Subject: Enclosed cell with a six-axis arm for milk samples

Hello,

We are the automation group of a dairy research institute. We need an enclosed sample-handling cell built round a six-axis collaborative arm, twelve a year, for our partner laboratories. Our own people will build and maintain them. We also experiment with contact detection, so we must be able to open every joint and change its electronics and firmware. A sealed arm won't do.

Samples arrive at 4 °C in capped vials: 28 mm across, 29 at the cap, 90 high, 48 g full. Each must spend at least 15 minutes at 40 °C, be tilted to mix in the cream, be presented to our analyser, and go back into a rack. The analyser, which we supply, dips in from above at the left. We need 600 samples an hour, with an operator calling no more often than every 15 minutes. Vials come and go on the right, where the aisle is. Staff must be able to reach the warming samples from the front without opening a door, and must see in from all sides.

The arm should carry 5 kg at its tool face, which has to follow ISO 9409-1-50-4-M6 because we own tools for it. The finished cell has to pass a risk assessment to ISO 10218-2.

Milk gets spilt, and the worktop is washed every day. It needs a place to rinse things, with a drain. Each site has one 230 V, 16 A socket, of which the cell may use 2,300 W, water at 2 bar, air at 6 bar and a floor drain.

The floor space is 2.2 m wide and 2.1 m deep with the doors closed. The floor takes 600 kg.

We aim for 80,000 euros a cell in parts and labour, and have no budget for production tooling.

Kind regards,
Automation group

---

**600 an hour, three times over**

Every vial is moved three times: rack to warm water, water to analyser, analyser to rack. One at a time, that leaves 2 s a move, which no arm of this size manages with a grip at each end. Five at a time leaves 10 s. Ten would need jaws over 300 mm long, so I take five: 180 mm jaws, each with six fingers at the vials' 30 mm pitch. The fingers are 5 mm pins in 8 mm silicone sleeves, which give a little and so grip caps that differ.

Fifteen minutes at this rate is 150 vials. A water bath with 22 lanes of ten holds 220; with one lane kept free, a vial stays 210/600 h, or 21 minutes. Heating takes 600 × 0.048 kg × 4 kJ/kgK × 36 K an hour, or 1.15 kW. A bought 1,500 W circulator leaves 350 W for losses.

Racks come and go on the right, so a straight conveyor with its exit on the left is out. Two belts form a U instead. Full racks run left on the near belt to a sprung index pin, where the arm empties them. A pusher on a bought axis slides each empty rack 382 mm across an acetal bridge to the far belt, which brings it to a second pin to be refilled and then out. Counting the one at that pin, there is room for five racks of 40 up to the end, so the exit fills in 20 minutes.

A rack has 0.5 mm of play at each end. Over the 133.5 mm between its rounded corners that is 7.5 mrad, or 2.2 mm at the seat farthest from the pin. The seats therefore open to 32 mm, and catch the vial's 26 mm foot within 3 mm.

At the analyser, holding five vials under the needle would tie up the arm. Two short reversible belts carry them under a hood and back.

**An arm that can be opened**

The arm stands near the middle, 830 mm from the front. At the rear wall it would need far longer links to reach the bath. The worst place is now the bath's front left corner, 898 mm from the base axis. With the tool upright and the vials lifted to the bath's rim, this asks for 813 mm between shoulder and wrist. Links of 425 and 392 mm give 817.

With 5 kg at the tool face and the arm level, the load gives 49 N × 0.91 m = 45 N m at the shoulder. The links add about 54 N m, from my estimates of 8.4, 2.3 and 2.6 kg at 0.21, 0.65 and 0.85 m. Wrist 1 sees 49 N × 0.125 m, and about 8 N m with its own links. One module size throughout would be simplest, but large gears at the wrist weigh 0.94 kg more each, and three of them at 0.87 m add 24 N m at the shoulder. Small ones fail at the elbow, which needs about 40 N m where they peak at 28. So there are three large modules and three small ones.

Each has a hollow strain wave gear of 101 to 1 with a crossed roller bearing: 67 N m rated and 157 peak (the joint is held to 150), or 7.8 and 28. The large frameless motor gives 1.4 N m, or 141 N m at the joint before losses. At 180°/s it turns at 3,030 rpm; its winding is good for 3,100. A tube through the middle turns with the output, carries the harness, and brings the output's angle up under the lid. There the drive board, encoders and brake can all be reached.

The brake is a sprung pin that drops between four spokes on the rotor. It needs no current to hold, and it is small. In a large joint the star slips at about 2 N m, so it doesn't stop the rotor dead. The price is play: 70° between spokes is 0.7° at the joint, or 11 mm at the fingers.

Thirty-six housings of each size a year don't pay for a die. Milling a large one from solid starts with a 5.2 kg block. Sand casting in A356 would ask for a pattern and a core box for each shape, so moulds and cores are printed in sand. Walls are 4 mm, and the mouths are machined. The lids are printed in resin. Flanges, motor cases and tube ends are turned from 6061. Shafts and cable tubes are C45, because seals run on them. The arm's tubes, 86 and 75 mm across, are bonded to their ends, with a dowel across each lap to set the twist.

The gripper's air lines run outside the arm in a 32 mm hose, since two 4 mm lines don't fit the 7 mm bore of the small cable tubes. The hose can't follow full turns, so the control box locks joint limits that suit it.

**Milk above, electricity below**

A 20 mm steel worktop would weigh 480 kg. I use 2 mm stainless sheet on a welded frame of 50 × 50 × 2.5 tube, with bath, sampling channel and rear trough let in. The arm doesn't stand on the sheet. Its 100 mm column passes through a rubber collar to two cross beams. Under 100 N m they twist by 100 N m / (4 × 80 GPa × 2.7·10⁵ mm⁴ / 788 mm) = 0.9 mrad, or 0.8 mm at full reach. It recurs at each position with the same load, so teaching takes it up.

Below the deck, a drip roof and two partitions keep the electrics apart from the bath, the circulator and all water pipes. Leads pass the roof's rear skirt through membranes. The rinsing place is a drained basin with a spray bar. A tray for bottles stands at the right.

Walls and doors are standard 40 mm slotted profile with polycarbonate panes: sawn, drilled and screwed, with no tools to pay for. A glazed front door would break the wish for free reach, so the front has a light curtain, and a fixed pane above it. The four glazed doors and the exit lid have coded switches. Sheet parts are cut by laser and bent.

**Building and servicing**

The frame is welded, with the arm's seat milled after its plate is welded to the column. Then come cabinet, trough, belts and deck. Joints are built on the bench and coupled from the foot outward by radial screws, mostly under rubber bands, with the harness threaded as they go. Guard and panels follow. For service, a lid comes off with three or four screws, and the board unplugs.

**Against the brief**

- 600 an hour: to be tested. I plan about 7 s for rack to bath, with mixing and return, against 10 s. Each opening of the exit lid stops the arm.
- 15 minutes at 40 °C: to be tested. A vial has 21 minutes in the bath, but part of that goes on heating up: only 6 are to spare, in water 50 mm deep round 90 mm vials. If the milk takes longer, the bath needs more lanes or deeper water. The heater's margin is thin, so evaporation must be worked out, and the bath insulated or covered if losses pass 350 W.
- Tilting: to be tested. The arm rocks the vials 35° each way on the way to the bath. Cream may rise again there, and then the move to the analyser needs the same motion, which costs time.
- Operator's interval: met, 20 minutes.
- Analyser: met on the rear lane only, whose vials pass under an opening at the left. The hood covers the front lane, so each five have 30 s, of which the belt takes at least 12 there and back. Whether the analyser keeps pace is to be tested; if not, the front lane needs an opening too. Nothing uncaps the vials, so the institute must confirm that its needle pierces caps.
- Aisle and view: met. Racks are served at the right, and three sides are glazed.
- 5 kg: to be tested, and at the price of gear life. At the shoulder, about 100 N m lies over the gear's rated 67 and under the joint's peak of 150; wrist 1's 8 N m lies just over its 7.8. Rated torque sets the life, and a steady 100 N m leaves (67/100)³ = 30% of it, which the institute has yet to judge; on average, gears of these sizes may carry 108 and 11 N m. With a quarter lost in the gear, the shoulder's motor still gives 141 × 0.75 = 106 N m. Both 108 and 106 lie less than a tenth above a load that I partly guessed, so the links must be weighed, and the motor's heat checked with 5 kg at full reach. Gripper and five vials, about 1.5 kg, give some 67 N m at full reach.
- Tool face: met, with four M6 on a 50 mm circle, a 31.5 mm recess and a 6 mm pin hole.
- Opening the joints: met for the mechanics. The boards are drawn with plugs only; their circuits and firmware have still to be designed.
- Front access: met, through the light curtain up to 1.66 m.
- ISO 10218-2: missed so far. A 30 mm curtain needs at least 128 mm of distance even before stopping time, and the first vials stand 65 mm behind it. The arm must go slowly there and rely on limited force. The control box must hold both by safety-rated limits that joint firmware can't change, proved by measured contact forces; this may cost pace. But the box learns speed, place and motor current only from the joint boards, whose firmware is open to change. Safety-rated sensing that goes round these boards has to be worked out. One could also reach over the curtain at 1.66 m, so a 6 mm polycarbonate pane closes the front from there to the top of the guard. From above, the cell is still open: a polycarbonate roof must close it, cut out closely round the analyser, whose outline and mounting the institute has to give.
- Rinsing place with a drain: drawn, but its flow isn't shown. If the 8.5 mm outlet can't pass the spray's 3 l/min, it needs a wider bore.
- Daily washing: to be tested. The worktop's two long seams are sealed. Open grommets with 12 mm bores round 4 mm leads would let water drip through behind the electrics, so the lead grommets have a membrane that closes round each lead. The rear trough has no drain and must be wiped out until it is given one.
- 2,300 W: to be tested. Heater 1,500, arm 600 and some 170 for the rest make 2,270 before supply losses; at 90% efficiency it is 1,500 + 770/0.9 = 2,356, about 60 too many. The control box therefore holds the arm to 500 W, which gives 1,500 + 670/0.9 = 2,244 but may slow it. The 56 W to spare hang on my 170 W and 90%, so the draw must be measured at the plug.
- Water, air and drain: met. The gripper is rated at 6 bar, filling takes 6 l/min, and all drains fall to the floor.
- Floor space: met, 1.95 × 1.85 m over handles and hinges.
- 600 kg: to be tested. I estimate 450 to 510, without the roof.
- Cost: not costed. Printed lids, stock profile and laser-cut sheet serve it; printed moulds may not. Parts and hours must be priced against the 80,000 euros before release.
- No production tooling: met. Moulds and cores printed in sand spare three casting patterns with their core boxes, at a price per casting still to be asked. The rest needs only jigs and simple bending forms.

One weak spot remains. A flexing hose should bend on three diameters, 96 mm, but the loop at the wrist bends on about 55, and perhaps 40 in the worst corner. A longer loop would reach into the light curtain. I'd take soft polyurethane and treat the hose as a wear part, but that is no cure. A 40 mm bend allows 40/3 = 13 mm of hose, so a slimmer one has to be drawn, with its holders.

Not yet in the model that follows, and holding up its release: the roof, the trough's drain, the slimmer hose, the boards' circuits and firmware, and the safety-rated limits on speed and force with the sensing behind them.

design.py (build123d, millimetres) builds the pieces and their assembly, and ends with product, the parts list, where each made piece names the folder of its shop programs. Part 1 of 6:

FILE: design.py
"""Enclosed sample-handling cell: a six-axis collaborative arm on a stainless deck, inside a glazed guard."""

import functools
import math
from collections import defaultdict
from contextlib import contextmanager
from dataclasses import dataclass, field

from build123d import *


X, Y, Z = Vector(1, 0, 0), Vector(0, 1, 0), Vector(0, 0, 1)
UP = (Align.CENTER, Align.CENTER, Align.MIN)
DOWN = (Align.CENTER, Align.CENTER, Align.MAX)
PITCH = {2.5: 0.45, 3: 0.5, 4: 0.7, 5: 0.8, 6: 1, 8: 1.25, 16: 2, 20: 1.5}  # metric threads
CLEAR = {2.5: 2.9, 3: 3.4, 4: 4.5, 5: 5.5, 6: 6.6, 8: 8.5}  # clearance holes
TAP_DRILL = {2.5: 2.05, 3: 2.5, 4: 3.3, 5: 4.2, 6: 5, 8: 6.8, 16: 14, 20: 18.5}
CSK_HEAD, CSK_SUNK = 2.24, 0.2  # ISO 10642: head over thread diameter, and how far the head lies under the face
LEAD_IN = 0.4  # chamfer on turned edges
PLAY = 0.04  # comes off a spigot
CENTRING = 0.02  # comes off a spigot that centres a rotor
BOND = 0.06  # room for adhesive, on the diameter
PRESS = 0.02  # interference of a press fit
RIB = 0.1  # interference of a ribbed plastic plug, or of the collet of a push-in fitting
STRETCH = 0.021  # a rubber band is this much of its seat smaller


# ---------------------------------------------------------------- features that many pieces share

def frame(origin, z=Z, x=None):
    return Location(Plane(origin, x_dir=x, z_dir=z))


def along(place, way=Z):
    return (place * Pos(way)).position - place.position


def circle_of(diameter, angles, z=0, way=Z):
    """Places on a bolt circle, each looking along way. angles: a list, or a count to space evenly."""
    angles = [360 * (k + 0.5) / angles for k in range(angles)] if isinstance(angles, int) else angles
    return [Rot(0, 0, a) * frame((diameter / 2, 0, z), way) for a in angles]


@dataclass
class Holes:
    """Like holes. Each place lies at a mouth and looks out of the material."""
    places: list
    d: float
    depth: float
    tapped: bool = False
    reamed: bool = False
    blind: bool = False  # a blind hole is drilled deeper than its thread, and ends in the drill's point
    flat: bool = False  # a counterbore
    countersink: float = 0
    fine: float = 0  # the pitch of a fine thread

    @property
    def pitch(self):
        return self.fine or PITCH[self.d]

    @property
    def drill(self):
        return round(self.d - self.fine, 1) if self.fine else TAP_DRILL[self.d] if self.tapped else self.d

    @property
    def drilled_depth(self):
        return self.depth + (2.5 * self.pitch if self.tapped and self.blind else 0)


def drill(*groups):
    """Cuts the holes out of the part that is being built."""
    for holes in groups:
        r, core, sink = holes.d / 2, holes.drill / 2, holes.countersink / 2
        points = [(0, 0.3), (sink + 0.3, 0.3), (r, r - sink)] if sink else [(0, 0.3), (r, 0.3)]
        points += [(r, -holes.depth)]
        if holes.blind and holes.tapped:
            points += [(core, -holes.depth), (core, -holes.drilled_depth)]
        points += [(0, -holes.drilled_depth - (0.6 * core if holes.blind else 0))]
        tool = Solid.revolve(Face(Wire.make_polygon([(u, 0, v) for u, v in points])), 360, Axis.Z)
        with Locations(*holes.places):
            add(tool, mode=Mode.SUBTRACT)


def broken(points, size=LEAD_IN):
    """A half section of (diameter, z) points as (radius, z), with every square outer corner chamfered."""
    ring = [Vector(d / 2, z) for d, z in points]
    turn = math.copysign(1, sum(a.cross(b).Z for a, b in zip(ring, ring[1:] + ring[:1])))
    section = []
    for before, corner, after in zip(ring[-1:] + ring, ring, ring[1:] + ring[:1]):
        back, on = before - corner, after - corner
        shorter = min(back.length, on.length)
        outer = size and corner.X > 0 and abs(back.dot(on)) < 1e-6 and turn * on.cross(back).Z > 0 and shorter > 1.5 * size
        leg = size if shorter > 1.8 * size else shorter  # a low step is all chamfer
        section += [corner + back.normalized() * leg, corner + on.normalized() * leg] if outer else [corner]
    return [(p.X, p.Y) for p, following in zip(section, section[1:] + section[:1]) if (p - following).length > 1e-6]


def turned(points, *groups, lead_in=LEAD_IN):
    """A round piece from its half section of (diameter, z) points, and its holes."""
    with BuildPart() as piece:
        with BuildSketch(Plane.XZ):
            Polygon(*broken(points, lead_in), align=None)
        revolve(axis=Axis.Z)
        drill(*groups)
    return piece.part


def ring_section(outside, inside, z0, z1):
    return [(inside, z0), (outside, z0), (outside, z1), (inside, z1)]


def ring(outside, inside, z0, z1, lead_in=0):
    return turned(ring_section(outside, inside, z0, z1), lead_in=lead_in)


def block(x0, x1, y0, y1, z0, z1, mode=Mode.ADD):
    """A box between six faces, in the part that is being built."""
    with Locations((x0, y0, z0)):
        Box(x1 - x0, y1 - y0, z1 - z0, align=Align.MIN, mode=mode)


def span(x0, y0, x1, y1, radius=0, mode=Mode.ADD):
    """A rectangle between two corners, in the sketch that is being built."""
    with Locations(((x0 + x1) / 2, (y0 + y1) / 2)):
        RectangleRounded(x1 - x0, y1 - y0, radius, mode=mode) if radius else Rectangle(x1 - x0, y1 - y0, mode=mode)


def threads(*groups):
    """The tapped holes of a bought unit."""
    return [{"male": False, "d": h.d, "pitch": h.pitch, "from": p.position, "to": (p * Pos(0, 0, -h.depth)).position} for h in groups for p in h.places]


# ---------------------------------------------------------------- standard fasteners

KEY = {2.5: 2, 3: 2.5, 4: 3, 5: 4, 6: 5, 8: 6}  # hexagon of a cap screw
SMALL_KEY = {3: 2, 4: 2.5, 5: 3, 6: 4, 8: 5}  # of button and countersunk heads
CAP_HEAD = {2.5: 4.5, 3: 5.5, 4: 7, 5: 8.5, 6: 10, 8: 13}
BUTTON_HEAD = {3: 5.7, 4: 7.6, 5: 9.5, 6: 10.5, 8: 14}


def make_screw(standard, d, length):
    """ISO 4762, 7380 or 10642; the shank points to -z."""
    r = d / 2
    if standard == "ISO4762":
        rim, top, key = CAP_HEAD[d] / 2, d, KEY[d]
        head = [(r, 0), (rim, 0), (rim, 0.9 * top), (0.9 * rim, top)]
    elif standard == "ISO7380":
        rim, top, key = BUTTON_HEAD[d] / 2, 0.55 * d, SMALL_KEY[d]
        head = [(r, 0), (rim, 0), (rim, 0.15 * top), (0.85 * rim, 0.5 * top), (0.48 * rim, top)]
    else:
        rim, top, key = CSK_HEAD * r, 0, SMALL_KEY[d]
        head = [(r, r - rim), (rim, 0)]
    with BuildPart() as screw:
        with BuildSketch(Plane.XZ):
            Polygon((0, -length), (0.8 * r, -length), (r, 0.2 * r - length), *head, (0, top), align=None)
        revolve(axis=Axis.Z)
        with BuildSketch(Plane.XY.offset(top)):
            RegularPolygon(key / 2, 6, major_radius=False)
        extrude(amount=-0.4 * d, mode=Mode.SUBTRACT)
    return screw.part


CLINCH = {3: (4.2, 6.3, 1.5), 4: (5.4, 7.9, 2), 5: (6.4, 8.7, 2), 6: (8.7, 11, 4)}  # self-clinching nuts: hole, body, height
RIVET_NUT = {5: (7, 9, 13.5, 7), 6: (9, 11, 14, 7)}  # countersunk: hole, head, length as set, thread


def make_clinch_nut(d):
    hole, body, height = CLINCH[d]
    return turned([(d, -0.9), (hole, -0.9), (hole, 0), (body, 0), (body, height), (d, height)], lead_in=0)


def make_rivet_nut(d):
    """Its head lies flush with z = 0."""
    hole, head, length, thread = RIVET_NUT[d]  # setting folds its neck to a collar behind the wall, which is left out
    return turned([(d, -length), (hole, -length), (hole, (hole - head) / 2), (head, 0), (CLEAR[d], 0), (CLEAR[d], thread - length), (d, thread - length)], lead_in=0)


def make_dowel(d, length):
    return ring(d, 0, 0, length, 0.1 * d)


# ---------------------------------------------------------------- arm: sizes

SHOULDER_HEIGHT, UPPER_ARM, FOREARM, WRIST_OFFSET, TOOL_REACH = 89.2, 425, 392.25, 109.15, 82.3
BASE_ANGLE, SHOULDER_ANGLE, ELBOW_ANGLE = -16, 4, 122.5
RATIO = 101  # flexspline held, circular spline as output
CAST_WALL, CAST_STOCK, CAST_FILLET = 4, 1.5, 2
BOSS_D, BOSS_H, SPOT_FACE, LID_WALL, LID_RECESS = 7, 8, 8, 2.5, 8  # lid screws M3
LID_BEAD = (0.6, 3)  # round the rim of the wrist lids: how far it stands out, and its height
STANDOFF, BOARD_T, BOARD_HOLE, SOLDER_TAIL = 20, 2.4, 3.2, 3.4
STANDOFF_ANGLES, BRAKE_ANGLE, READER_ANGLE = (38, 180, 322), 90, 256  # round the axis, from the side port
EAR_X, EAR_Y = 5, 8.25  # the two M2.5 screws of a solenoid or a read head
SOLENOID, PIN_D, PIN_HEIGHT, PIN_STROKE, PLUNGER, EAR_T = (14, 11, 10), 3, 3.5, 3, (5, 5), 2
READER, READER_HEIGHTS, READER_SUNK = (9, 22), (12.5, 4.5), 2.5  # motor head below, output head on it, with the screw heads sunk in it
STAR_T, STAR_SPOKES, CODE_RING_T = 2, 4, 4
CLUTCH_SHIM = 0.5  # DIN 988, picked in steps of 0.1 to take up the stack's tolerance, and proved by the torque at which the star slips
RING_GAP = 1  # between the rotor shaft's end and the output encoder's ring
END_FLOAT = 0.25  # the wave spring behind the rear bearing lies flat after this, and stops the rotor
GEAR_RECESS, GEAR_SPIGOT, SEAL_W, TUBE_COLLAR = 1.4, 1.2, 3, 1.5  # SEAL_W: of the seal on the cable tube
CLOCK_PIN = (4, 8)  # a dowel across each bonded lap sets the twist of the arm's tubes
LID_GAP, LID_FOAM = 1, 1.5  # the lid's posts stop it where its foam is squeezed by a third


class Module:
    """Sizes of a joint module, large and small. It turns about z; the output looks down, the lid up, the side port along +x."""

    def __init__(self, name):
        size = lambda large, small: large if name == "Large" else small
        self.name = name
        # housing and lid
        self.barrel, self.port_d, self.blend = size(118, 76), size(114, 73), size(4, 3)
        self.out, self.port, self.top = size(65, 47), size(71, 47.65), size(72, 56)  # coupling plane, port face, crown of the lid
        self.gap = size(2.5, 2)
        self.slant, self.slant_z = size(12, 20), size(49.5, 26.5)
        self.lid_edge, self.crown = size(8, 7), size(2, 2.5)
        self.lid_circle = size(103, 64)
        self.lid_screws = size({45: 16, 135: 30, 225: 30, 315: 16}, {60: 25, 180: 40, 300: 25})  # angle: length
        # coupling: a spigot in a socket, with countersunk radial screws under a band
        self.socket, self.spigot_bore, self.spigot = size(103, 63), size(87, 51), size(11, 8)
        self.play = size(2, 1) * PLAY  # in a milled bore
        self.neck, self.neck_length = self.port_d - 2 * CAST_STOCK, self.spigot + size(0.3, 0.9)
        self.m, self.radial_count, self.radial_length, self.radial_z = size(4, 3), size(10, 8), size(12, 8), size(5.5, 4.2)
        # strain wave gear, catalogue sizes 25 and 14
        self.gear_size, self.gear_d, self.spline_d, self.tooth_d = size(25, 14), size(110, 70), size(85, 50), size(63.5, 35.5)
        self.gear_circle, self.spline_circle, self.gear_count, self.spline_count = size(102, 64), size(77, 44), size(12, 8), size(16, 8)
        self.recess = self.gear_circle - 2 * self.m - 1  # in the gear's back: it centres the front flange, and that the motor housing
        self.flange_d = self.gear_d - 0.4  # both lie free in the gear seat
        self.gear_screw, self.spline_screw, self.plate_t = size(35, 25), size(16, 10), size(8, 5)
        self.spline_z, self.ring_z0, self.ring_z1 = size(-59, -44), size(-52, -39), size(-32, -26)
        self.wave_z0, self.wave_z1 = size(-50, -38), size(-35, -28)
        self.front_t, self.flange_t, self.ledge_t, self.ledge_bore = size(3, 2), size(3, 2.5), size(10, 8.5), size(94, 58)
        self.seat_z = self.ring_z1 + self.front_t + self.flange_t
        # rotor shaft, its bearings (6805, 6803) and its outer seal
        self.bearing, self.bearing_size = size(6805, 6803), size((25, 37, 7), (17, 26, 5))
        self.bearing_bore, self.bearing_d, self.bearing_w = self.bearing_size
        self.bearing_seat, self.floating_seat, self.journal = self.bearing_d - PRESS / 2, self.bearing_d + PRESS / 2, self.bearing_bore + PRESS / 2  # K7, H7 and k5
        self.seal_bore, self.seal_d, self.seal_w = size(24, 16), size(32, 24), size(4, 3)
        self.shaft_bore, self.wave_bore = size(18, 11.5), size(22, 15)
        self.wave_seat = self.wave_bore + size(0.035, 0.025)  # pressed into the wave generator
        self.front_z, self.rear_z, self.deck_z = size(-27, -22), size(8, 2), size(18, 10)  # under each bearing; rear face of the motor housing
        # cable tube: pressed into the output flange, sealed in the wave generator, and carried in the rotor shaft's end
        self.tube_d, self.tube_bore, self.tube_seat = size(16, 10), size(13, 7), size(16.5, 10.5)
        self.tube_bearing, self.tube_bearing_size = size(6702, 679), size((15, 21, 4), (9, 14, 4.5))
        self.tube_journal, self.tube_bearing_seat = self.tube_bearing_size[0] + size(PRESS / 2, PRESS / 4), self.tube_bearing_size[1] + PRESS / 2
        # frameless motor
        self.stator_d, self.stator_bore, self.stack, self.winding, self.rim = size(85, 50), size(63, 35), size(13, 8), size(5.5, 4), size(2.2, 1.6)
        self.rotor_bore, self.stack_z, self.motor_d = size(51, 26), size(-12.5, -11), size(91, 55)
        # brake, encoders and board
        self.gauge = size(23.5, 15)  # solenoid and read heads stand this far from the axis
        self.star_z = self.deck_z + PIN_HEIGHT + PIN_D / 2 - STAR_T
        self.star_tip, self.star_hub, self.spoke = self.gauge - 1, self.gauge - PIN_STROKE - 0.6, size(5, 4)  # two radii, and the width of a spoke's tip
        self.clutch, self.clutch_h, self.clutch_free = size((34, 25.4, 0.8), (22.5, 17.3, 0.4)), size(1.2, 0.6), size(1.6, 0.85)  # a disc spring on each face of the star: outside, inside, thickness; heights
        self.clutch_force = size(520, 105)  # the star slips at 2 and 0.3 N m
        self.shim_d, self.shim_z = size(35, 24), self.star_z + STAR_T + self.clutch_h
        self.clip_t, self.groove_d, self.groove_w = size((1.2, 23.9, 1.3), (1, 16.2, 1.1))  # DIN 471: it backs the shim
        self.code_z = self.shim_z + CLUTCH_SHIM + self.clip_t
        self.shaft_top = self.code_z + CODE_RING_T + 0.5
        self.preload, self.preload_force = size((36.6, 31, 0.6, 4), (25.6, 21.4, 0.35, 4)), size(150, 55)  # the gear's thrust at peak torque is 120 and 40 N
        self.preload_h = self.preload[2] + END_FLOAT
        self.standoff_circle, self.board_d, self.board_z = size(80, 46), size(92, 56), self.deck_z + STANDOFF
        self.lead_angle, self.lead_r, self.lead_hole, self.riser_r = size(118, 136), size(36, 20), size(10.5, 7), size(50, 31)
        self.wire, self.phase_wire, self.signal_wire = size(3, 1.8), size(2, 1.4), 1.4
        self.power_pitch, self.power_plug, self.power_amps = size(5.08, 3), size((7, 15), (5.6, 10)), size(30, 13)  # depth and mated height
        self.plugs = {  # radius, angle, poles
            "inner": (size(22, 12), 180, 4), "outer": (size(28, 18), 0, 4), "motor": (size(35, 21), self.lead_angle, 3),
            "brake": (size(38, 21), BRAKE_ANGLE, 2), "motor encoder": (size(38, 21), READER_ANGLE - size(11, 17), 4), "output encoder": (size(38, 21), READER_ANGLE + size(11, 17), 4)}
        self.rated, self.peak = size(67, 7.8), size(150, 28)

    @property
    def port_face(self):
        return frame((self.port, 0, 0), X, Z)

    @property
    def slant_plane(self):
        return Plane(Pos(0, 0, self.slant_z) * Rot(0, -self.slant, 0))

    def boss_z(self, angle):
        return self.top - LID_RECESS - self.lid_screws[angle] + 6

    def radial(self, diameter, face=Location()):
        return [face * p for p in circle_of(diameter, self.radial_count, -self.radial_z, X)]

    def socket_holes(self, face=Location()):
        return Holes(self.radial(self.neck, face), CLEAR[self.m], (self.neck - self.socket) / 2 + 1, countersink=CSK_HEAD * self.m + 2 * CSK_SUNK)

    def spigot_holes(self, face=Location()):
        return Holes(self.radial(self.socket, face), self.m, (self.socket - self.spigot_bore) / 2 + 0.5, tapped=True)

    def gear_holes(self, z, depth):
        return Holes(circle_of(self.gear_circle, self.gear_count, z, -Z), CLEAR[self.m], depth)

    def station(self, angle):
        return Rot(0, 0, angle) * Pos(self.gauge, 0, self.deck_z)

    def pitch(self, plug):
        return self.power_pitch if plug in ("inner", "outer", "motor") else SIGNAL_PITCH

    def plug_place(self, plug):
        radius, angle, _ = self.plugs[plug]
        return Rot(0, 0, angle) * Pos(radius, 0, BOARD_T)


LARGE, SMALL = Module("Large"), Module("Small")
SIGNAL_PITCH, SIGNAL_PLUG = 2, (4.5, 8)

UPPER_OFFSET = LARGE.port + LARGE.out
FOREARM_OFFSET = WRIST_OFFSET - SMALL.out - SMALL.port
FOOT_D, FOOT_T, FOOT_CIRCLE, FOOT_BORE, FOOT_H = 149, 10, 132, 90, SHOULDER_HEIGHT - LARGE.out
FOOT_FLOOR, GLAND_HOLE, GLAND_THREAD = 4, 20.2, 9  # the arm's cable leaves through a gland M20
UPPER_TUBE, UPPER_BORE, UPPER_COLLAR, UPPER_LAP = 86, 80, 8, 32
FORE_TUBE, FORE_BORE, FORE_COLLAR, FORE_LAP = 75, 69, 5, 18
UPPER_PIN, FORE_PIN = 25, 9  # from a tube's end to its dowel, which lies at the back
LAP_CUT = 1  # the bonded laps are turned this far into the drawn tubes, on the diameter
UPPER_TUBE_LENGTH = UPPER_ARM - 2 * (LARGE.port + UPPER_COLLAR)
ELBOW_FACE, ELBOW_TOP, ELBOW_END_D = FOREARM_OFFSET - LARGE.port, 48, 100  # along the elbow axis, from the forearm's middle
ELBOW_PORT_D, ELBOW_PORT, ELBOW_SEAT, ELBOW_PIN, ELBOW_LID_CIRCLE, ELBOW_LID_H = 84, 82, 58, 72, 86, 12
ELBOW_LAP_D = FORE_TUBE - LAP_CUT
FORE_TUBE_LENGTH = FOREARM - SMALL.port - FORE_COLLAR - ELBOW_SEAT
TOOL_D, TOOL_CIRCLE, TOOL_RECESS, TOOL_RECESS_DEPTH, TOOL_PIN = 63, 50, 31.5, 6, 6  # ISO 9409-1-50-4-M6
TOOL_H, TOOL_NOSE, TOOL_COLLAR, TOOL_FLOOR, TOOL_SOCKET_Z, TOOL_SOCKET_ANGLE = TOOL_REACH - SMALL.out, 6, 26, 21, -15.5, -20

SOCKET_THREAD, SOCKET_PITCH, SOCKET_TAIL, CONVERTER = 10, 0.75, 12, (25.4, 25.4, 10)  # M8 panel socket, and the source of its 24 V

VIAL_D, VIAL_CAP, VIAL_H, VIAL_PITCH = 28, 29, 90, 30
ADAPTER_D, ADAPTER_T, ADAPTER_SEAT, GRIPPER, GRIPPER_SCREWS, GRIPPER_SEAT = 63, 9, 6.2, (56, 44, 35), 48, 7
GRIPPER_PIN, GRIPPER_PIN_SUNK, GRIPPER_PIN_SPAN = (3, 8), 4.5, 30  # two dowels locate the gripper on its adapter
SLIDE, LUG, LUG_SCREWS, LUG_Z, JAW_STROKE = (24, 31, 6), (42, 8, 16), 30, -9, 8
JAW, JAW_CORNER, JAW_ARCH, JAW_ARCH_DEPTH, JAW_BAND, JAW_SEAM = (180, 14, 46), 10, 26, 2, 13, (1.5, 0.8)
JAW_DIMPLE = (3, 2, -62)  # a blind hole in the finger bar: diameter, depth, place
FINGERS, FINGER_D, FINGER_LENGTH, FINGER_SUNK, FINGER_Y = 6, 8, 80, 16, 17.5  # FINGER_Y: jaws open
FINGER_CORE = 5  # a dowel in a silicone sleeve, which gives about 0.3 under its 12 N and so grips caps that differ
FINGER_SHUT = math.sqrt((VIAL_CAP + FINGER_D) ** 2 - VIAL_PITCH ** 2) / 2  # from the middle of a row to a finger that touches two caps
END_FINGER = (1, 1.3)  # an end finger stands so far in along the row and back from it: it bears on its own cap and clears the next
LUG_SUNK = 6  # a base jaw's lug lies this deep in the jaw
HOSE_D, HOSE_STANDS_OFF, HOSE_BAND_W, HOSE_BAND_T = 32, 34, 16, 1
LONG_STEM = (105, 10)  # of the holder behind the elbow: how far the hose stands off, and the angle at which its eye is locked
SAFE_RANGE = {"base": (-110, 150), "elbow": (-115, 35), "wrist 1": (-45, 45), "wrist 2": (-40, 40), "wrist 3": (-90, 90)}


# ---------------------------------------------------------------- arm: castings and lids

def junction(part, test):
    """The curved edges where a side port meets its barrel."""
    return [e for e in part.edges() if e.geom_type not in (GeomType.CIRCLE, GeomType.LINE) and test(e)]


@functools.cache
def housing_skin(j, more=0):
    """The outside of a joint housing; more lengthens it at its three faces."""
    with BuildPart() as skin:
        with Locations(Pos(0, 0, j.gap - j.out - more) * Rot(0, 0, 180)):
            Cylinder(j.barrel / 2, j.out + j.top + 2 * more, align=UP)
        with Locations(frame((0, 0, 0), X, Z)):
            Cylinder(j.port_d / 2, j.port + more, align=UP)
        fillet(junction(skin.part, lambda e: True), j.blend)
        split(bisect_by=j.slant_plane.offset(more), keep=Keep.BOTTOM)
    return skin.part


@functools.cache
def housing_room(j, prints=25):
    """What the sand core leaves free, with its three prints."""
    inside, ledge_top = j.barrel - 2 * CAST_WALL, j.seat_z + j.ledge_t
    mouth, port_mouth = j.gear_d - 2 * CAST_STOCK, j.socket - 2 * CAST_STOCK
    with BuildPart() as room:
        with BuildSketch(Plane.XY):
            Polygon((0, 0), (0, j.port_d / 2 - CAST_WALL), (j.port - j.spigot - 8, j.port_d / 2 - CAST_WALL), (j.port - j.spigot - 2, port_mouth / 2),
                    (j.port + prints, port_mouth / 2), (j.port + prints, 0), align=None)
        revolve(axis=Axis.X)
        with Locations((0, 0, ledge_top)):
            Cylinder(j.barrel / 2 - 0.5, j.out, align=DOWN, mode=Mode.SUBTRACT)
        with BuildSketch(Plane.XZ.rotated((0, 0, 180))) as section:
            Polygon(*broken([(0, -j.out - prints), (mouth, -j.out - prints), (mouth, j.seat_z - CAST_STOCK), (j.ledge_bore, j.seat_z - CAST_STOCK),
                             (j.ledge_bore, ledge_top + 1), (inside, ledge_top + 1), (inside, j.top + prints), (0, j.top + prints)], 0), align=None)
            corners = [Vector(inside / 2, ledge_top + 1), Vector(mouth / 2, j.seat_z - CAST_STOCK)]
            fillet([v for v in section.vertices() if any((Vector(v) - corner).length < 0.01 for corner in corners)], CAST_FILLET)
        revolve(axis=Axis.Z)
        for angle in j.lid_screws:
            with BuildSketch(Plane(Rot(0, 0, angle) * Pos(j.lid_circle / 2, 0, j.boss_z(angle) + 1))):
                SlotCenterToCenter(0.1, BOSS_D)
                Rectangle(CAST_WALL + 0.5, BOSS_D - 0.2, align=(Align.MIN, Align.CENTER))
            extrude(amount=-BOSS_H - 1, mode=Mode.SUBTRACT)
    return room.part


def housing_holes(j):
    gear = Holes(circle_of(j.gear_circle, j.gear_count, j.seat_z, -Z), j.m, j.ledge_t + 1 + CAST_FILLET, tapped=True)
    lid = Holes([circle_of(j.lid_circle, [a], j.boss_z(a))[0] for a in j.lid_screws], 3, BOSS_H, tapped=True)
    return gear, lid, j.socket_holes(j.port_face)


def socket_cuts(j, face):
    """Bores a socket and cuts the neck for its band, in the part that is being built."""
    with Locations(face):
        Cylinder(j.socket / 2, j.spigot + 0.5, align=DOWN, mode=Mode.SUBTRACT)
        add(NECK_CUTS[j.name], mode=Mode.SUBTRACT)


NECK_CUTS = {j.name: ring(j.neck + 16, j.neck, -j.neck_length, 0) for j in (LARGE, SMALL)}


def make_housing(j):
    skin, room = housing_skin(j), housing_room(j)
    with BuildPart() as housing:
        add(skin)
        add(room, mode=Mode.SUBTRACT)
        with Locations(Pos(0, 0, j.seat_z) * Rot(0, 0, 180)):
            Cylinder(j.gear_d / 2, j.out, align=DOWN, mode=Mode.SUBTRACT)
        socket_cuts(j, j.port_face)
        with Locations(*housing_holes(j)[1].places):
            Cylinder(SPOT_FACE / 2, j.top, align=UP, mode=Mode.SUBTRACT)
        drill(*housing_holes(j))
    return housing.part


def dome(d, z0, z1, edge, crown):
    """A closed lid shape: an upright side, a round edge and a shallow crown."""
    with BuildPart() as body:
        with BuildSketch(Plane.XZ) as section:
            with BuildLine():
                Polyline((0, z1), (0, z0), (d / 2, z0), (d / 2, z1 - crown))
                TangentArc((0, z1), (d / 2, z1 - crown), tangent=(1, 0))
            make_face()
            fillet(section.vertices().group_by(Axis.X)[-1].sort_by(Axis.Y)[-1], edge)
        revolve(axis=Axis.Z)
    return body.part


def rim_ring(d, rim, height):
    """A ring 2 wide and d across, which lies on the plane rim."""
    with BuildPart() as strip:
        Cylinder(d / 2, 2 * d)
        Cylinder(d / 2 - 2, 2 * d, mode=Mode.SUBTRACT)
        split(bisect_by=rim, keep=Keep.TOP)
        split(bisect_by=rim.offset(height), keep=Keep.BOTTOM)
    return strip.part


def lid_shell(d, z0, top, edge, crown, rim, bosses, beaded=False):
    """A lid that sits on the plane rim, with a post down to each boss and a recess for its screw."""
    bead = rim_ring(d + 2 * LID_BEAD[0], rim, LID_BEAD[1])
    outside, inside = dome(d, z0, top, edge, crown), dome(d - 2 * LID_WALL, z0 - 1, top - LID_WALL, edge - LID_WALL, crown)
    mouths = [Pos(p.position.X, p.position.Y, top) for p in bosses]
    with BuildPart() as posts:
        with Locations(*bosses):
            Cylinder(SPOT_FACE / 2 - 0.4, top, align=UP)
        with Locations(*[p * Pos(0, 0, -LID_RECESS - LID_WALL) for p in mouths]):
            Cylinder(SPOT_FACE / 2 + 0.6, top, align=UP)
        add(dome(d - 1, z0 - 20, top - 0.5, edge - 0.5, crown), mode=Mode.INTERSECT)
    with BuildPart() as lid:
        add(outside)
        add(inside, mode=Mode.SUBTRACT)
        split(bisect_by=rim, keep=Keep.TOP)
        if beaded:
            add(bead)
        add(posts.part)
        drill(Holes(mouths, 6.2, LID_RECESS), Holes(mouths, CLEAR[3], top))
    return lid.part


def make_lid(j):  # printed for this yearly number
    return lid_shell(j.barrel + 1, 0, j.top, j.lid_edge, j.crown, j.slant_plane.offset(LID_GAP), housing_holes(j)[1].places, beaded=j is SMALL)


def make_lid_gasket(j):
    """A foam strip on the rim of the barrel, at its free height."""
    return rim_ring(j.barrel, j.slant_plane, LID_FOAM)


ELBOW_SOCKET = frame((0, 0, ELBOW_FACE), -Z, X)
ELBOW_BOSS_Z = ELBOW_TOP - 2


@functools.cache
def elbow_skin(more=0):
    """The forearm's casting: as wide as a large port at the elbow, narrowing to its lid."""
    with BuildPart() as skin:
        with BuildSketch(Plane.XZ.rotated((0, 0, 180))):
            Polygon((0, ELBOW_FACE - more), (LARGE.port_d / 2, ELBOW_FACE - more), (LARGE.port_d / 2, ELBOW_FACE + 8), (ELBOW_END_D / 2, ELBOW_TOP + 2),
                    (ELBOW_END_D / 2, ELBOW_TOP + 10), (0, ELBOW_TOP + 10), align=None)
        revolve(axis=Axis.Z)
        with Locations(frame((0, 0, 0), X, Z)):
            Cylinder(ELBOW_PORT_D / 2, ELBOW_PORT + more, align=UP)
        fillet(junction(skin.part, lambda e: True), LARGE.blend)
        split(bisect_by=Plane.XY.offset(ELBOW_TOP + more), keep=Keep.BOTTOM)
    return skin.part


@functools.cache
def elbow_room(prints=25):
    mouth, end = LARGE.socket / 2 - CAST_STOCK, ELBOW_END_D / 2 - CAST_WALL
    with BuildPart() as room:
        with BuildSketch(Plane.XZ.rotated((0, 0, 180))):
            Polygon((0, ELBOW_FACE - prints), (mouth, ELBOW_FACE - prints), (mouth, ELBOW_FACE + 14), (mouth + 1.5, ELBOW_FACE + 20), (end, ELBOW_TOP),
                    (end, ELBOW_TOP + prints), (0, ELBOW_TOP + prints), align=None)
        revolve(axis=Axis.Z)
        with Locations(frame((0, 0, 0), X, Z)):
            Cylinder(ELBOW_LAP_D / 2 - CAST_STOCK, ELBOW_PORT + prints, align=UP)
        with BuildSketch(Plane.XY.offset(ELBOW_BOSS_Z + 1)):
            with PolarLocations(ELBOW_LID_CIRCLE / 2, 3, 60):
                SlotCenterToCenter(0.1, BOSS_D)
                Rectangle(CAST_WALL + 1.5, BOSS_D - 0.2, align=(Align.MIN, Align.CENTER))
        extrude(amount=-BOSS_H - 1, mode=Mode.SUBTRACT)
    return room.part


def elbow_holes():
    pin = Holes([Pos(ELBOW_PIN, 0, ELBOW_PORT_D / 2)], CLOCK_PIN[0] - PRESS, (ELBOW_PORT_D - ELBOW_LAP_D) / 2 + 0.5, reamed=True)
    return Holes(circle_of(ELBOW_LID_CIRCLE, 3, ELBOW_BOSS_Z), 3, BOSS_H, tapped=True), LARGE.socket_holes(ELBOW_SOCKET), pin


def make_elbow_casting():
    skin, room = elbow_skin(), elbow_room()
    with BuildPart() as casting:
        add(skin)
        add(room, mode=Mode.SUBTRACT)
        socket_cuts(LARGE, ELBOW_SOCKET)
        with Locations(frame((ELBOW_SEAT, 0, 0), X, Z)):
            Cylinder((ELBOW_LAP_D + BOND) / 2, ELBOW_PORT, align=UP, mode=Mode.SUBTRACT)
        with Locations(*elbow_holes()[0].places):
            Cylinder(SPOT_FACE / 2, ELBOW_LID_H, align=UP, mode=Mode.SUBTRACT)
        drill(*elbow_holes())
    return casting.part


def make_elbow_lid():
    return lid_shell(ELBOW_END_D + 1, ELBOW_TOP - 1, ELBOW_TOP + ELBOW_LID_H, 7, 2, Plane.XY.offset(ELBOW_TOP + LID_GAP), elbow_holes()[0].places)


def make_elbow_lid_gasket():
    return rim_ring(ELBOW_END_D, Plane.XY.offset(ELBOW_TOP), LID_FOAM)


# ---------------------------------------------------------------- arm: turned pieces, each a half section of (diameter, z) and its holes

def output_flange(j):
    rim, end, floor, spigot = j.spline_z + 1.5, -j.out - j.spigot, j.spline_z - j.plate_t, j.socket - j.play
    section = [(j.tube_seat, floor), (j.spigot_bore, floor), (j.spigot_bore, end), (spigot, end), (spigot, -j.out), (j.gear_d - 1, -j.out),
               (j.gear_d - 1, rim), (j.spline_d + PLAY, rim), (j.spline_d + PLAY, j.spline_z), (j.tube_seat, j.spline_z)]
    return section, Holes(circle_of(j.spline_circle, j.spline_count, floor, -Z), CLEAR[j.m], j.plate_t), j.spigot_holes(Pos(0, 0, -j.out))


def front_flange(j):
    nose, back, top = j.ring_z1 - GEAR_SPIGOT, j.ring_z1 + j.front_t, j.front_z + j.bearing_w
    spigot, pilot = j.recess - CENTRING, j.stator_d + BOND - CENTRING
    section = [(j.seal_d, nose), (spigot, nose), (spigot, j.ring_z1), (j.flange_d, j.ring_z1), (j.flange_d, back), (pilot, back), (pilot, back + 2.5), (j.bearing_d + 7, back + 2.5),
               (j.bearing_d + 7, top), (j.bearing_seat, top), (j.bearing_seat, j.front_z), (j.seal_d, j.front_z)]
    return section, j.gear_holes(j.ring_z1, j.front_t)


def motor_housing(j):
    mouth, shoulder, wall = j.ring_z1 + j.front_t, j.stack_z + j.stack, j.deck_z - j.rear_z
    seat, room, lip = j.stator_d + BOND, j.stator_d - j.rim, j.rear_z + j.bearing_w + j.preload_h
    section = [(seat, mouth), (j.flange_d, mouth), (j.flange_d, j.seat_z), (j.motor_d, j.seat_z), (j.motor_d, j.deck_z), (j.preload[1], j.deck_z),
               (j.preload[1], lip), (j.floating_seat, lip), (j.floating_seat, j.rear_z), (room, j.rear_z), (room, shoulder), (seat, shoulder)]
    ears = [j.station(a) * Pos(EAR_X, side * EAR_Y) for a in (BRAKE_ANGLE, READER_ANGLE) for side in (-1, 1)]
    return (section, j.gear_holes(mouth, j.flange_t), Holes(circle_of(j.standoff_circle, STANDOFF_ANGLES, j.deck_z), 3, wall, tapped=True),
            Holes(ears, 2.5, wall, tapped=True), Holes(circle_of(2 * j.lead_r, [j.lead_angle], j.deck_z), j.lead_hole, wall))


def rotor_shaft(j):
    neck, magnets_top = j.bearing_bore + 2.8, j.stack_z + j.stack + 2
    steps = [(j.wave_seat, j.wave_z1), (j.seal_bore, j.front_z - 0.5), (j.journal, j.front_z + j.bearing_w), (neck, j.stack_z - 2), (j.rotor_bore - BOND, magnets_top),
             (j.rotor_bore + 3, magnets_top + 1.5), (neck, j.rear_z), (j.journal, j.shaft_top)]
    section, z = [(j.shaft_bore, j.wave_z0)], j.wave_z0
    for d, end in steps:
        section += [(d, z), (d, end)]
        z = end
    floor = z - j.tube_bearing_size[2] - 0.5  # the tube's bearing floats in this seat
    return section + [(j.tube_bearing_seat, z), (j.tube_bearing_seat, floor), (j.shaft_bore, floor)]


def clip_groove(j):
    """Its diameter and its two flanks."""
    return j.groove_d, j.code_z - j.groove_w, j.code_z


def cable_tube_ends(j):
    return j.spline_z - j.plate_t - TUBE_COLLAR, j.board_z - 2.5


def cable_tube(j):
    (end, top), floor, shoulder = cable_tube_ends(j), j.spline_z - j.plate_t, j.shaft_top - j.tube_bearing_size[2]
    collar, seat = j.tube_d + 2, j.tube_seat + PRESS
    return [(j.tube_bore, end), (collar, end), (collar, floor), (seat, floor), (seat, j.spline_z - 0.5), (j.tube_d, j.spline_z + 0.5), (j.tube_d, shoulder),
            (j.tube_journal, shoulder), (j.tube_journal, top), (j.tube_bore, top)]


def brake_collar(j):
    """Between the rear bearing's inner ring and the lower disc spring."""
    return ring_section(j.bearing_bore + (3.6 if j is LARGE else 2.8), j.bearing_bore + 0.1, j.rear_z + j.bearing_w, j.star_z - j.clutch_h)


def clock_holes(outside, inside, zs, tight, side=1):
    """For the dowel of a lap: tight in the outer piece, a slip fit in the inner one."""
    return Holes([frame((side * outside / 2, 0, z), side * X) for z in zs], CLOCK_PIN[0] + (-PRESS if tight else PRESS), (outside - inside) / 2 + 0.5, reamed=True)


def upper_arm_tube():
    lap, depth, length = UPPER_BORE + LAP_CUT, UPPER_LAP + 1, UPPER_TUBE_LENGTH
    section = [(lap, 0), (UPPER_TUBE, 0), (UPPER_TUBE, length), (lap, length), (lap, length - depth), (UPPER_BORE, length - depth - 0.5), (UPPER_BORE, depth + 0.5), (lap, depth)]
    return section, clock_holes(UPPER_TUBE, lap, (UPPER_PIN, length - UPPER_PIN), tight=True, side=-1)


def forearm_tube():
    lap, depth, seat, length = FORE_BORE + LAP_CUT, FORE_LAP + 1, ELBOW_PORT - ELBOW_SEAT + 0.5, FORE_TUBE_LENGTH
    section = [(FORE_BORE, 0), (ELBOW_LAP_D, 0), (ELBOW_LAP_D, seat), (FORE_TUBE, seat + 0.5), (FORE_TUBE, length), (lap, length), (lap, length - depth), (FORE_BORE, length - depth - 0.5)]
    return section, clock_holes(FORE_TUBE, lap, [length - FORE_PIN], tight=True), clock_holes(ELBOW_LAP_D, FORE_BORE, [ELBOW_PIN - ELBOW_SEAT], tight=False)


def tube_end(j, outside, bore, collar, lap, pin, side=1):
    """The bonded end of an arm tube; its spigot goes into a side port."""
    spigot, plug, inside = j.socket - j.play, bore + LAP_CUT - BOND, min(j.spigot_bore, bore - 8)
    flange = [(j.port_d, 0), (j.port_d, collar / 2), (outside + 4, collar)] if j.port_d > outside else [(outside, 0), (outside, collar)]
    step = [(inside, -2), (j.spigot_bore, -2)] if inside < j.spigot_bore else []
    section = [(j.spigot_bore, -j.spigot), (spigot, -j.spigot), (spigot, 0), *flange, (plug, collar), (plug, collar + lap), (inside, collar + lap), *step]
    return section, j.spigot_holes(), clock_holes(plug, inside, [collar + pin], tight=False, side=side)


def upper_tube_end():
    return tube_end(LARGE, UPPER_TUBE, UPPER_BORE, UPPER_COLLAR, UPPER_LAP, UPPER_PIN, side=-1)


def forearm_tube_end():
    return tube_end(SMALL, FORE_TUBE, FORE_BORE, FORE_COLLAR, FORE_LAP, FORE_PIN)


FOOT_BOLTS, FOOT_PINS = 4, (0, 180)


def arm_foot():
    j, floor = LARGE, FOOT_H - LARGE.spigot - 0.5
    section = [(GLAND_HOLE, 0), (FOOT_D, 0), (FOOT_D, FOOT_T), (j.port_d + 2, FOOT_T), (j.port_d + 2, FOOT_H - j.neck_length - 2), (j.neck, FOOT_H - j.neck_length),
               (j.neck, FOOT_H), (j.socket, FOOT_H), (j.socket, floor), (FOOT_BORE, floor), (FOOT_BORE, FOOT_FLOOR), (GLAND_HOLE, FOOT_FLOOR)]
    return (section, Holes(circle_of(FOOT_CIRCLE, FOOT_BOLTS, FOOT_T), CLEAR[8], FOOT_T), Holes(circle_of(FOOT_CIRCLE, FOOT_PINS, FOOT_T), 8.02, FOOT_T, reamed=True),
            j.socket_holes(Pos(0, 0, FOOT_H)))


def tool_flange():
    j, face, collar = SMALL, -TOOL_H, SMALL.barrel - 1
    section = [(0, face + TOOL_RECESS_DEPTH), (TOOL_RECESS, face + TOOL_RECESS_DEPTH), (TOOL_RECESS, face), (TOOL_D, face), (TOOL_D, face + TOOL_NOSE), (collar, -TOOL_COLLAR),
               (collar, -j.neck_length - 2), (j.neck, -j.neck_length), (j.neck, 0), (j.socket, 0), (j.socket, -TOOL_FLOOR), (0, -TOOL_FLOOR)]
    return (section, Holes(circle_of(TOOL_CIRCLE, 4, face, -Z), 6, 9, tapped=True, blind=True), Holes(circle_of(TOOL_CIRCLE, [90], face, -Z), TOOL_PIN + 0.01, 7, reamed=True, blind=True),
            j.socket_holes(), Holes(circle_of(collar, [TOOL_SOCKET_ANGLE], TOOL_SOCKET_Z, X), SOCKET_THREAD, 7, tapped=True, fine=SOCKET_PITCH))


def gripper_adapter():
    section = [(0, -ADAPTER_T), (ADAPTER_D, -ADAPTER_T), (ADAPTER_D, 0), (TOOL_RECESS - PLAY, 0), (TOOL_RECESS - PLAY, 4), (0, 4)]
    return (section, Holes(circle_of(TOOL_CIRCLE, 4, -ADAPTER_T, -Z), 10.5, ADAPTER_SEAT, flat=True), Holes(circle_of(TOOL_CIRCLE, 4), CLEAR[6], ADAPTER_T),
            Holes(circle_of(TOOL_CIRCLE, [90]), TOOL_PIN - PRESS, ADAPTER_T, reamed=True), Holes(circle_of(GRIPPER_SCREWS, (0, 180)), 4, ADAPTER_T, tapped=True),
            Holes(circle_of(GRIPPER_PIN_SPAN, (90, 270), -ADAPTER_T, -Z), GRIPPER_PIN[0] - PRESS, GRIPPER_PIN_SUNK + 1, reamed=True, blind=True))


def gap_ring(j):
    return ring_section(j.barrel - 0.5, j.gear_d - 0.8, -j.out, j.gap - j.out - 0.2)


def make_output_flange(j):
    return turned(*output_flange(j))


def make_front_flange(j):
    return turned(*front_flange(j))


def make_motor_housing(j):
    return turned(*motor_housing(j))


def make_rotor_shaft(j):
    body, groove = turned(rotor_shaft(j), lead_in=0.3), ring(j.bearing_d, *clip_groove(j))
    with BuildPart() as shaft:
        add(body)
        add(groove, mode=Mode.SUBTRACT)
    return shaft.part


FINE_LEAD_IN = 0.2  # on thin walls


def make_cable_tube(j):
    return turned(cable_tube(j), lead_in=FINE_LEAD_IN)


def make_brake_collar(j):
    return turned(brake_collar(j), lead_in=0)


def make_gap_ring(j):
    return turned(gap_ring(j), lead_in=0)


def make_upper_arm_tube():
    return turned(*upper_arm_tube())


def make_forearm_tube():
    return turned(*forearm_tube())


def make_upper_tube_end():
    return turned(*upper_tube_end())


def make_forearm_tube_end():
    return turned(*forearm_tube_end())


def make_arm_foot():
    return turned(*arm_foot())


def make_tool_flange():
    return turned(*tool_flange())


def make_gripper_adapter():
    return turned(*gripper_adapter())


def make_brake_star(j):
    """The pin drops between two spokes. Their flanks lie along it when they meet it, so they can't push it back.
    Two disc springs grip the star, and it slips when the pin stops a rotor at speed."""
    meets = math.degrees(math.asin(j.spoke / 2 / j.star_tip) + math.asin(PIN_D / 2 / j.star_tip))  # from a spoke's middle to the pin that it touches
    flank = [Vector(r, -PIN_D / 2).rotate(Axis.Z, meets) for r in (j.star_tip + 1, j.star_hub - 1)]
    with BuildPart() as star:
        with BuildSketch() as outline:
            with PolarLocations(0, STAR_SPOKES, 180 / STAR_SPOKES):
                Polygon(*[(p.X, p.Y) for p in flank], *[(p.X, -p.Y) for p in reversed(flank)], align=None)
            Circle(j.star_tip, mode=Mode.INTERSECT)
            Circle(j.star_hub)
            fillet([v for v in outline.vertices() if abs(Vector(v).length - j.star_hub) < 0.01 and abs(v.Y) > 0.01], 0.4)
            Circle(j.bearing_bore / 2 + 0.1, mode=Mode.SUBTRACT)
        extrude(amount=STAR_T)
    return star.part


def pin_hole(pitch):
    return round(0.42 * pitch, 1)


def make_drive_board(j):
    with BuildPart() as board:
        with BuildSketch():
            Circle(j.board_d / 2)
            Circle(j.tube_d / 2, mode=Mode.SUBTRACT)
            with Locations(*circle_of(j.standoff_circle, STANDOFF_ANGLES)):
                Circle(BOARD_HOLE / 2, mode=Mode.SUBTRACT)
            for plug, (radius, angle, poles) in j.plugs.items():
                with Locations(Rot(0, 0, angle) * Pos(radius, 0)):
                    with GridLocations(0, j.pitch(plug), 1, poles):
                        Circle(pin_hole(j.pitch(plug)) / 2, mode=Mode.SUBTRACT)
        extrude(amount=BOARD_T)
    return board.part



def spline_threads(j):
    return Holes(circle_of(j.spline_circle, j.spline_count, j.spline_z, -Z), j.m, 2.5 * j.m, tapped=True)


def make_flexspline(j):
    """With the outer ring of the crossed roller bearing, to which its brim is clamped."""
    race, floor, sleeve = j.recess, j.ring_z1 - GEAR_RECESS, j.tooth_d - 1.6
    return turned([(race, j.ring_z0), (j.gear_d - PLAY, j.ring_z0), (j.gear_d - PLAY, j.ring_z1), (race, j.ring_z1), (race, floor), (sleeve, floor),
                   (sleeve, j.wave_z0), (j.tooth_d, j.wave_z0), (j.tooth_d, floor - 0.9), (race, floor - 0.9)], j.gear_holes(j.ring_z0, j.ring_z1 - j.ring_z0))

def make_circular_spline(j):
    """With the inner ring of the crossed roller bearing."""
    race, top = j.recess - 0.1, j.ring_z1 - GEAR_RECESS - 1
    return turned([(j.tooth_d + 0.1, j.spline_z), (j.spline_d, j.spline_z), (j.spline_d, j.ring_z0), (race, j.ring_z0), (race, top), (j.tooth_d + 0.1, top)], spline_threads(j))


def make_wave_generator(j):
    """Its hub reaches on past the shaft's end, and takes the inner seal."""
    cam, hub, top, end = j.tooth_d - 1.7, j.wave_bore + 7, j.wave_z0 + 0.6 * (j.wave_z1 - j.wave_z0), j.wave_z0 - SEAL_W - 0.8
    return turned([(j.wave_bore, end), (hub, end), (hub, j.wave_z0), (cam, j.wave_z0), (cam, top), (hub, top), (hub, j.wave_z1), (j.wave_bore, j.wave_z1)])


def make_stator(j):
    top, outer, inner = j.stack_z + j.stack, j.stator_d - 2 * j.rim, j.stator_bore + 2.6
    return turned([(j.stator_bore, j.stack_z), (inner, j.stack_z), (inner, j.stack_z - j.winding), (outer, j.stack_z - j.winding), (outer, j.stack_z), (j.stator_d, j.stack_z),
                   (j.stator_d, top), (outer, top), (outer, top + j.winding), (inner, top + j.winding), (inner, top), (j.stator_bore, top)])


def make_magnet_rotor(j):
    return ring(j.stator_bore - 1.2, j.rotor_bore, j.stack_z - 2, j.stack_z + j.stack + 2, LEAD_IN)


def make_bearing_ring(size, outer, lead_in=0.3):
    bore, d, w = size
    land = bore + (0.65 if outer else 0.64) * (d - bore) / 2
    race = [(land, w), (land, 0.75 * w), (land + 0.5 * w, w / 2), (land, w / 4), (land, 0)]
    seat = d if outer else bore
    return turned([(seat, 0), (seat, w), *race], lead_in=lead_in)


def make_shaft_seal(bore, d, w):
    lip, back = bore + 0.02, bore + 2
    return turned([(lip, 0), (back, 0), (back, w - 1), (d - 2, w - 1), (d - 2, 0), (d + 2 * RIB, 0), (d + 2 * RIB, w), (back - 0.8, w)], lead_in=0)


def make_circlip(j):
    """DIN 471, sprung into its groove; the gap looks to -y."""
    (lug, back, hole, wide, gap), inner = (4.4, 3, 2, 4, 4.2) if j is LARGE else (3.8, 2.3, 1.7, 3.4, 3.3), j.groove_d / 2
    across = (gap + wide) / 2
    with BuildPart() as clip:
        with BuildSketch():
            with Locations((0, 0.2 * back)):
                Circle(inner + 0.8 * back)  # it thins toward its lugs
            with Locations((-across, -0.6 * inner), (across, -0.6 * inner)):
                Rectangle(wide, inner + lug, align=(Align.CENTER, Align.MAX))
            Circle(inner + lug, mode=Mode.INTERSECT)
            Circle(inner, mode=Mode.SUBTRACT)
            Rectangle(gap, inner + 2 * lug, align=(Align.CENTER, Align.MAX), mode=Mode.SUBTRACT)
            with Locations(*[(side * across, -math.sqrt((inner + lug - hole) ** 2 - across ** 2)) for side in (-1, 1)]):
                Circle(hole / 2, mode=Mode.SUBTRACT)
        extrude(amount=j.clip_t)
    return clip.part


def make_wave_spring(outside, inside, t, waves, height):
    """At its working height."""
    rise, turns = (height - t) / 2, [math.radians(5 * k) for k in range(72)]
    rims = [Edge.make_spline([(d / 2 * math.cos(a), d / 2 * math.sin(a), rise + rise * math.cos(waves * a)) for a in turns], periodic=True) for d in (inside, outside)]
    with BuildPart() as spring:
        extrude(Face.make_surface_from_curves(*rims), t, dir=Z)
    return spring.part


def make_clutch_spring(j):
    """At its working height; its rim bears on the star."""
    outside, inside, t = j.clutch
    return turned([(outside, 0), (outside, t), (inside, j.clutch_h), (inside, j.clutch_h - t)], lead_in=0)


def make_clutch_shim(j):
    return ring(j.shim_d, j.bearing_bore + 0.1, 0, CLUTCH_SHIM)


def make_motor_code_ring(j):
    """It slides onto the thin end of the rotor shaft, over the seat of the tube's bearing, and is bonded there."""
    return ring(2 * j.gauge - 1, j.journal + BOND / 2, 0, CODE_RING_T, 0.3)


def make_output_code_ring(j):
    """Its boss bears on the inner ring of the tube's bearing."""
    bore, boss, rim, top = j.tube_journal - PRESS, j.tube_bearing_size[0] + 1.5, 2 * j.gauge - 1, RING_GAP + CODE_RING_T
    return turned([(bore, 0), (boss, 0), (boss, RING_GAP), (rim, RING_GAP), (rim, top), (bore, top)], lead_in=FINE_LEAD_IN)


EAR_HOLES = [Pos(EAR_X, side * EAR_Y) for side in (-1, 1)]
PIN_AT, PIN_TAIL = frame((0, 0, PIN_HEIGHT), -X), 2 - SOLENOID[0]


def make_read_head(height, sunk=0):
    mouths = [Pos(0, 0, height) * p for p in EAR_HOLES]
    with BuildPart() as head:
        Box(*READER, height, align=(Align.MIN, Align.CENTER, Align.MIN))
        drill(Holes(mouths, CLEAR[2.5], height))
        if sunk:
            drill(Holes(mouths, CAP_HEAD[2.5] + 0.2, sunk))
    return head.part


def make_brake_solenoid():
    with BuildPart() as solenoid:
        Box(*SOLENOID, align=(Align.MIN, Align.CENTER, Align.MIN))
        with Locations((EAR_X, 0, 0)):
            Box(6, READER[1], EAR_T, align=UP)
        drill(Holes([Pos(0, 0, EAR_T) * p for p in EAR_HOLES], CLEAR[2.5], EAR_T), Holes([PIN_AT], PIN_D + 0.1, -PIN_TAIL))
        with Locations(PIN_AT * Pos(0, 0, PIN_TAIL)):
            Cylinder(PLUNGER[0] / 2 + 0.05, PLUNGER[1] + PIN_STROKE, align=UP, mode=Mode.SUBTRACT)
    return solenoid.part


def make_brake_pin():
    """Drawn in by the live coil; without current its spring puts it out, into the star."""
    d, shoulder = PLUNGER[0], PIN_TAIL + PLUNGER[1]
    return turned([(0, PIN_TAIL), (d, PIN_TAIL), (d, shoulder), (PIN_D, shoulder), (PIN_D, 0.3), (0, 0.3)], lead_in=0.3)


PILLARS = {3: (5.5, 6, 7), 5: (8, 8, 12)}  # hexagon pillars: across flats, stud, depth of the thread


def pillar_thread(d, length):
    return Holes([Pos(0, 0, length)], d, PILLARS[d][2], tapped=True)


def make_pillar(d, length):
    flats, stud, _ = PILLARS[d]
    with BuildPart() as pillar:
        with BuildSketch():
            RegularPolygon(flats / 2, 6, major_radius=False)
        extrude(amount=length)
        Cylinder(d / 2, stud, align=DOWN)
        drill(pillar_thread(d, length))
    return pillar.part


def solder_tails(poles, pitch):
    """Under the socket that is being built."""
    with Locations(*[(0, pitch * (k - (poles - 1) / 2), 0) for k in range(poles)]):
        add(Solid.make_box(pitch / 4, pitch / 4, SOLDER_TAIL, Plane((-pitch / 8, -pitch / 8, -SOLDER_TAIL))))


def make_connector(poles, pitch, size):
    """A keyed board socket with its crimp plug in it."""
    depth, height = size
    with BuildPart() as connector:
        Box(depth, poles * pitch + 2, 0.7 * height, align=UP)
        Box(depth - 1.2, poles * pitch + 0.8, height, align=UP)
        with Locations((depth / 2 - 0.6, 0, 0)):
            Box(1.2, pitch, height, align=UP)  # key
        solder_tails(poles, pitch)
    return connector.part


def make_power_connector(poles, j):
    """Each pole has a coded plug of its own, slim enough to pass the cable tube or the motor's lead hole beside the other wires."""
    depth, height = j.power_plug
    with BuildPart() as connector:
        Box(depth, poles * j.power_pitch + 2, 0.7 * height, align=UP)
        with GridLocations(0, j.power_pitch, 1, poles):
            Box(depth - 2, j.power_pitch - 0.4, height, align=UP)
            with Locations((depth / 2 - 1, 0, 0)):
                Box(1, 1, height, align=UP)  # key
        solder_tails(poles, j.power_pitch)
    return connector.part


def make_gap_band(j):
    return ring(j.port_d + 0.6, j.neck * (1 - STRETCH), 0.2 - j.neck_length, -0.2, 0.3)


def make_tool_socket():
    return turned([(0, -SOCKET_TAIL), (SOCKET_THREAD, -SOCKET_TAIL), (SOCKET_THREAD, 0), (13, 0), (13, 3), (8, 3), (8, -4), (5.4, -4), (5.4, 2), (0, 2)], lead_in=0.3)


def make_tool_converter():
    with BuildPart() as converter:
        Box(*CONVERTER, align=UP)
    return converter.part


# ---------------------------------------------------------------- gripper and hose holders

LUG_FACE = FINGER_Y - JAW[1] / 2 + LUG_SUNK  # outer face of a base jaw's lug, from the tool axis
LUG_THREADS = Holes([frame((side * LUG_SCREWS / 2, -LUG_FACE, LUG_Z), -Y) for side in (-1, 1)], 4, LUG[1], tapped=True)
GRIPPER_PORTS = [frame((side * 9, GRIPPER[1] / 2, 18), Y) for side in (-1, 1)]
GUIDE = GRIPPER[1] / 2 - 2.5  # the base jaws stop at the ends of this guide


def make_gripper_body():
    """Its underside lies on z = 0."""
    with BuildPart() as body:
        Box(*GRIPPER, align=UP)
        chamfer(body.edges().filter_by(Axis.Z), 3)
        Box(SLIDE[0] - 6 + 0.1, 2 * GUIDE, 3, align=UP, mode=Mode.SUBTRACT)
        with Locations((0, 0, 2.95)):
            Box(SLIDE[0] + 0.1, 2 * GUIDE, SLIDE[2] + 0.1, align=UP, mode=Mode.SUBTRACT)
        mouths = circle_of(GRIPPER_SCREWS, (0, 180), 0, -Z)
        drill(Holes(mouths, CLEAR[4], GRIPPER[2]), Holes(mouths, 7.4, GRIPPER_SEAT), Holes(circle_of(GRIPPER_PIN_SPAN, (90, 270), GRIPPER[2]), GRIPPER_PIN[0] + PRESS, GRIPPER_PIN_SUNK))
        with Locations(*GRIPPER_PORTS):
            Cylinder(4.5, 12, align=UP)  # push-in fittings
        drill(Holes([p * Pos(0, 0, 12) for p in GRIPPER_PORTS], 4.1, 10))
    return body.part


def make_base_jaw():
    """The front one, open."""
    inner = LUG_FACE - LUG[1]
    with BuildPart() as jaw:
        block(0.05, SLIDE[0] / 2, -GUIDE, SLIDE[1] - GUIDE, 3, 3 + SLIDE[2])  # the two racks lie side by side
        block(0.05, SLIDE[0] / 2 - 3, -LUG_FACE, -inner, -0.5, 3)
        block(-LUG[0] / 2, LUG[0] / 2, -LUG_FACE, -inner, -0.5 - LUG[2], -0.5)
        drill(LUG_THREADS)
    return jaw.part


JAW_SCREW_Z = LUG_Z + 1


def jaw_holes():
    end = (FINGERS - 1) / 2 * VIAL_PITCH
    fingers = [(END_FINGER[0] - end, -END_FINGER[1]), *[(k * VIAL_PITCH - end, 0) for k in range(1, FINGERS - 1)], (end - END_FINGER[0], -END_FINGER[1])]
    return (Holes([frame((side * LUG_SCREWS / 2, -JAW[1] / 2, JAW_SCREW_Z), -Y) for side in (-1, 1)], CLEAR[4], JAW[1]),
            Holes([frame((x, y, -JAW[2]), -Z) for x, y in fingers], FINGER_CORE + 0.02, FINGER_SUNK + 1, reamed=True, blind=True),
            Holes([frame((JAW_DIMPLE[2], -JAW[1] / 2, JAW_BAND / 2 - JAW[2]), -Y)], *JAW_DIMPLE[:2], blind=True))


def jaw_outline():
    with BuildSketch() as outline:
        Rectangle(JAW[0], JAW[2], align=(Align.CENTER, Align.MAX))
        chamfer(outline.vertices().group_by(Axis.Y)[-1], JAW_CORNER)
    return outline.sketch


def jaw_arches():
    """One shallow arch over each vial's place."""
    with BuildSketch() as arches:
        with Locations((0, JAW_BAND - JAW[2])):
            with GridLocations(VIAL_PITCH, 0, FINGERS - 1, 1):
                Rectangle(JAW_ARCH, 8, align=(Align.CENTER, Align.MIN))
                with Locations((0, 8)):
                    Circle(JAW_ARCH / 2)
        with Locations((0, JAW_BAND - JAW[2])):
            Rectangle(JAW[0], JAW_BAND, align=(Align.CENTER, Align.MAX), mode=Mode.SUBTRACT)
        fillet(arches.vertices().group_by(Axis.Y)[0], 3.5)
    return arches.sketch


def jaw_pocket():
    """Takes the lug of the base jaw; it runs out at the top."""
    with BuildSketch() as pocket:
        RectangleRounded(LUG[0] + 0.1, 2 * (LUG[2] + 4), 3.5)
    return pocket.sketch


def make_gripper_jaw():
    """Its outer face looks to -y, its top lies on z = 0."""
    outline, arches, pocket = jaw_outline(), jaw_arches(), jaw_pocket()
    outer, inner = Plane.XZ.offset(JAW[1] / 2), Plane.XZ.offset(-JAW[1] / 2)
    with BuildPart() as jaw:
        extrude(outer * outline, JAW[1], dir=Y)
        extrude(outer * arches, JAW_ARCH_DEPTH, dir=Y, mode=Mode.SUBTRACT)
        extrude(inner * pocket, LUG_SUNK, dir=-Y, mode=Mode.SUBTRACT)
        block(-JAW[0], JAW[0], -JAW[1], JAW_SEAM[1] - JAW[1] / 2, JAW_BAND - JAW[2] - JAW_SEAM[0], JAW_BAND - JAW[2], Mode.SUBTRACT)  # seam over the finger bar
        drill(*jaw_holes())
    return jaw.part


def make_finger_sleeve():
    return ring(FINGER_D, FINGER_CORE * (1 - STRETCH), 0, FINGER_LENGTH - FINGER_SUNK, LEAD_IN)


def hose_offset(d, stands_off=HOSE_STANDS_OFF):
    return d / 2 + stands_off


def hose_eye(d, stands_off=HOSE_STANDS_OFF, swivel=0):
    return Pos(hose_offset(d, stands_off), 0, 0) * Rot(swivel, 0, 0)


def make_hose_holder(d, width, stands_off=HOSE_STANDS_OFF, swivel=0):
    """A steel band with its screw lock round a link of diameter d, and a plastic eye for the hose at +x."""
    with BuildPart() as holder:
        Cylinder(d / 2 + HOSE_BAND_T, width)
        block(d / 2 - 2, hose_offset(d, stands_off), -12, 12, 1 - width / 2, width / 2 - 1)
        with Locations(Rot(0, 0, -40) * Pos(d / 2 + 3.5, 0, 0) * Rot(90, 0, 0)):
            Cylinder(3.5, 22)
        with Locations(hose_eye(d, stands_off, swivel)):
            Cylinder(HOSE_D / 2 + 5, width)
            Cylinder(HOSE_D / 2 + 0.5, 2 * width, mode=Mode.SUBTRACT)
        Cylinder(d / 2, width, mode=Mode.SUBTRACT)
    return holder.part


# ---------------------------------------------------------------- cell: sizes. x = 0 in the middle, y = 0 at the deck's front lip

HALF, DEPTH, GUARD_H = 850, 1800, 1000
DECK = 900
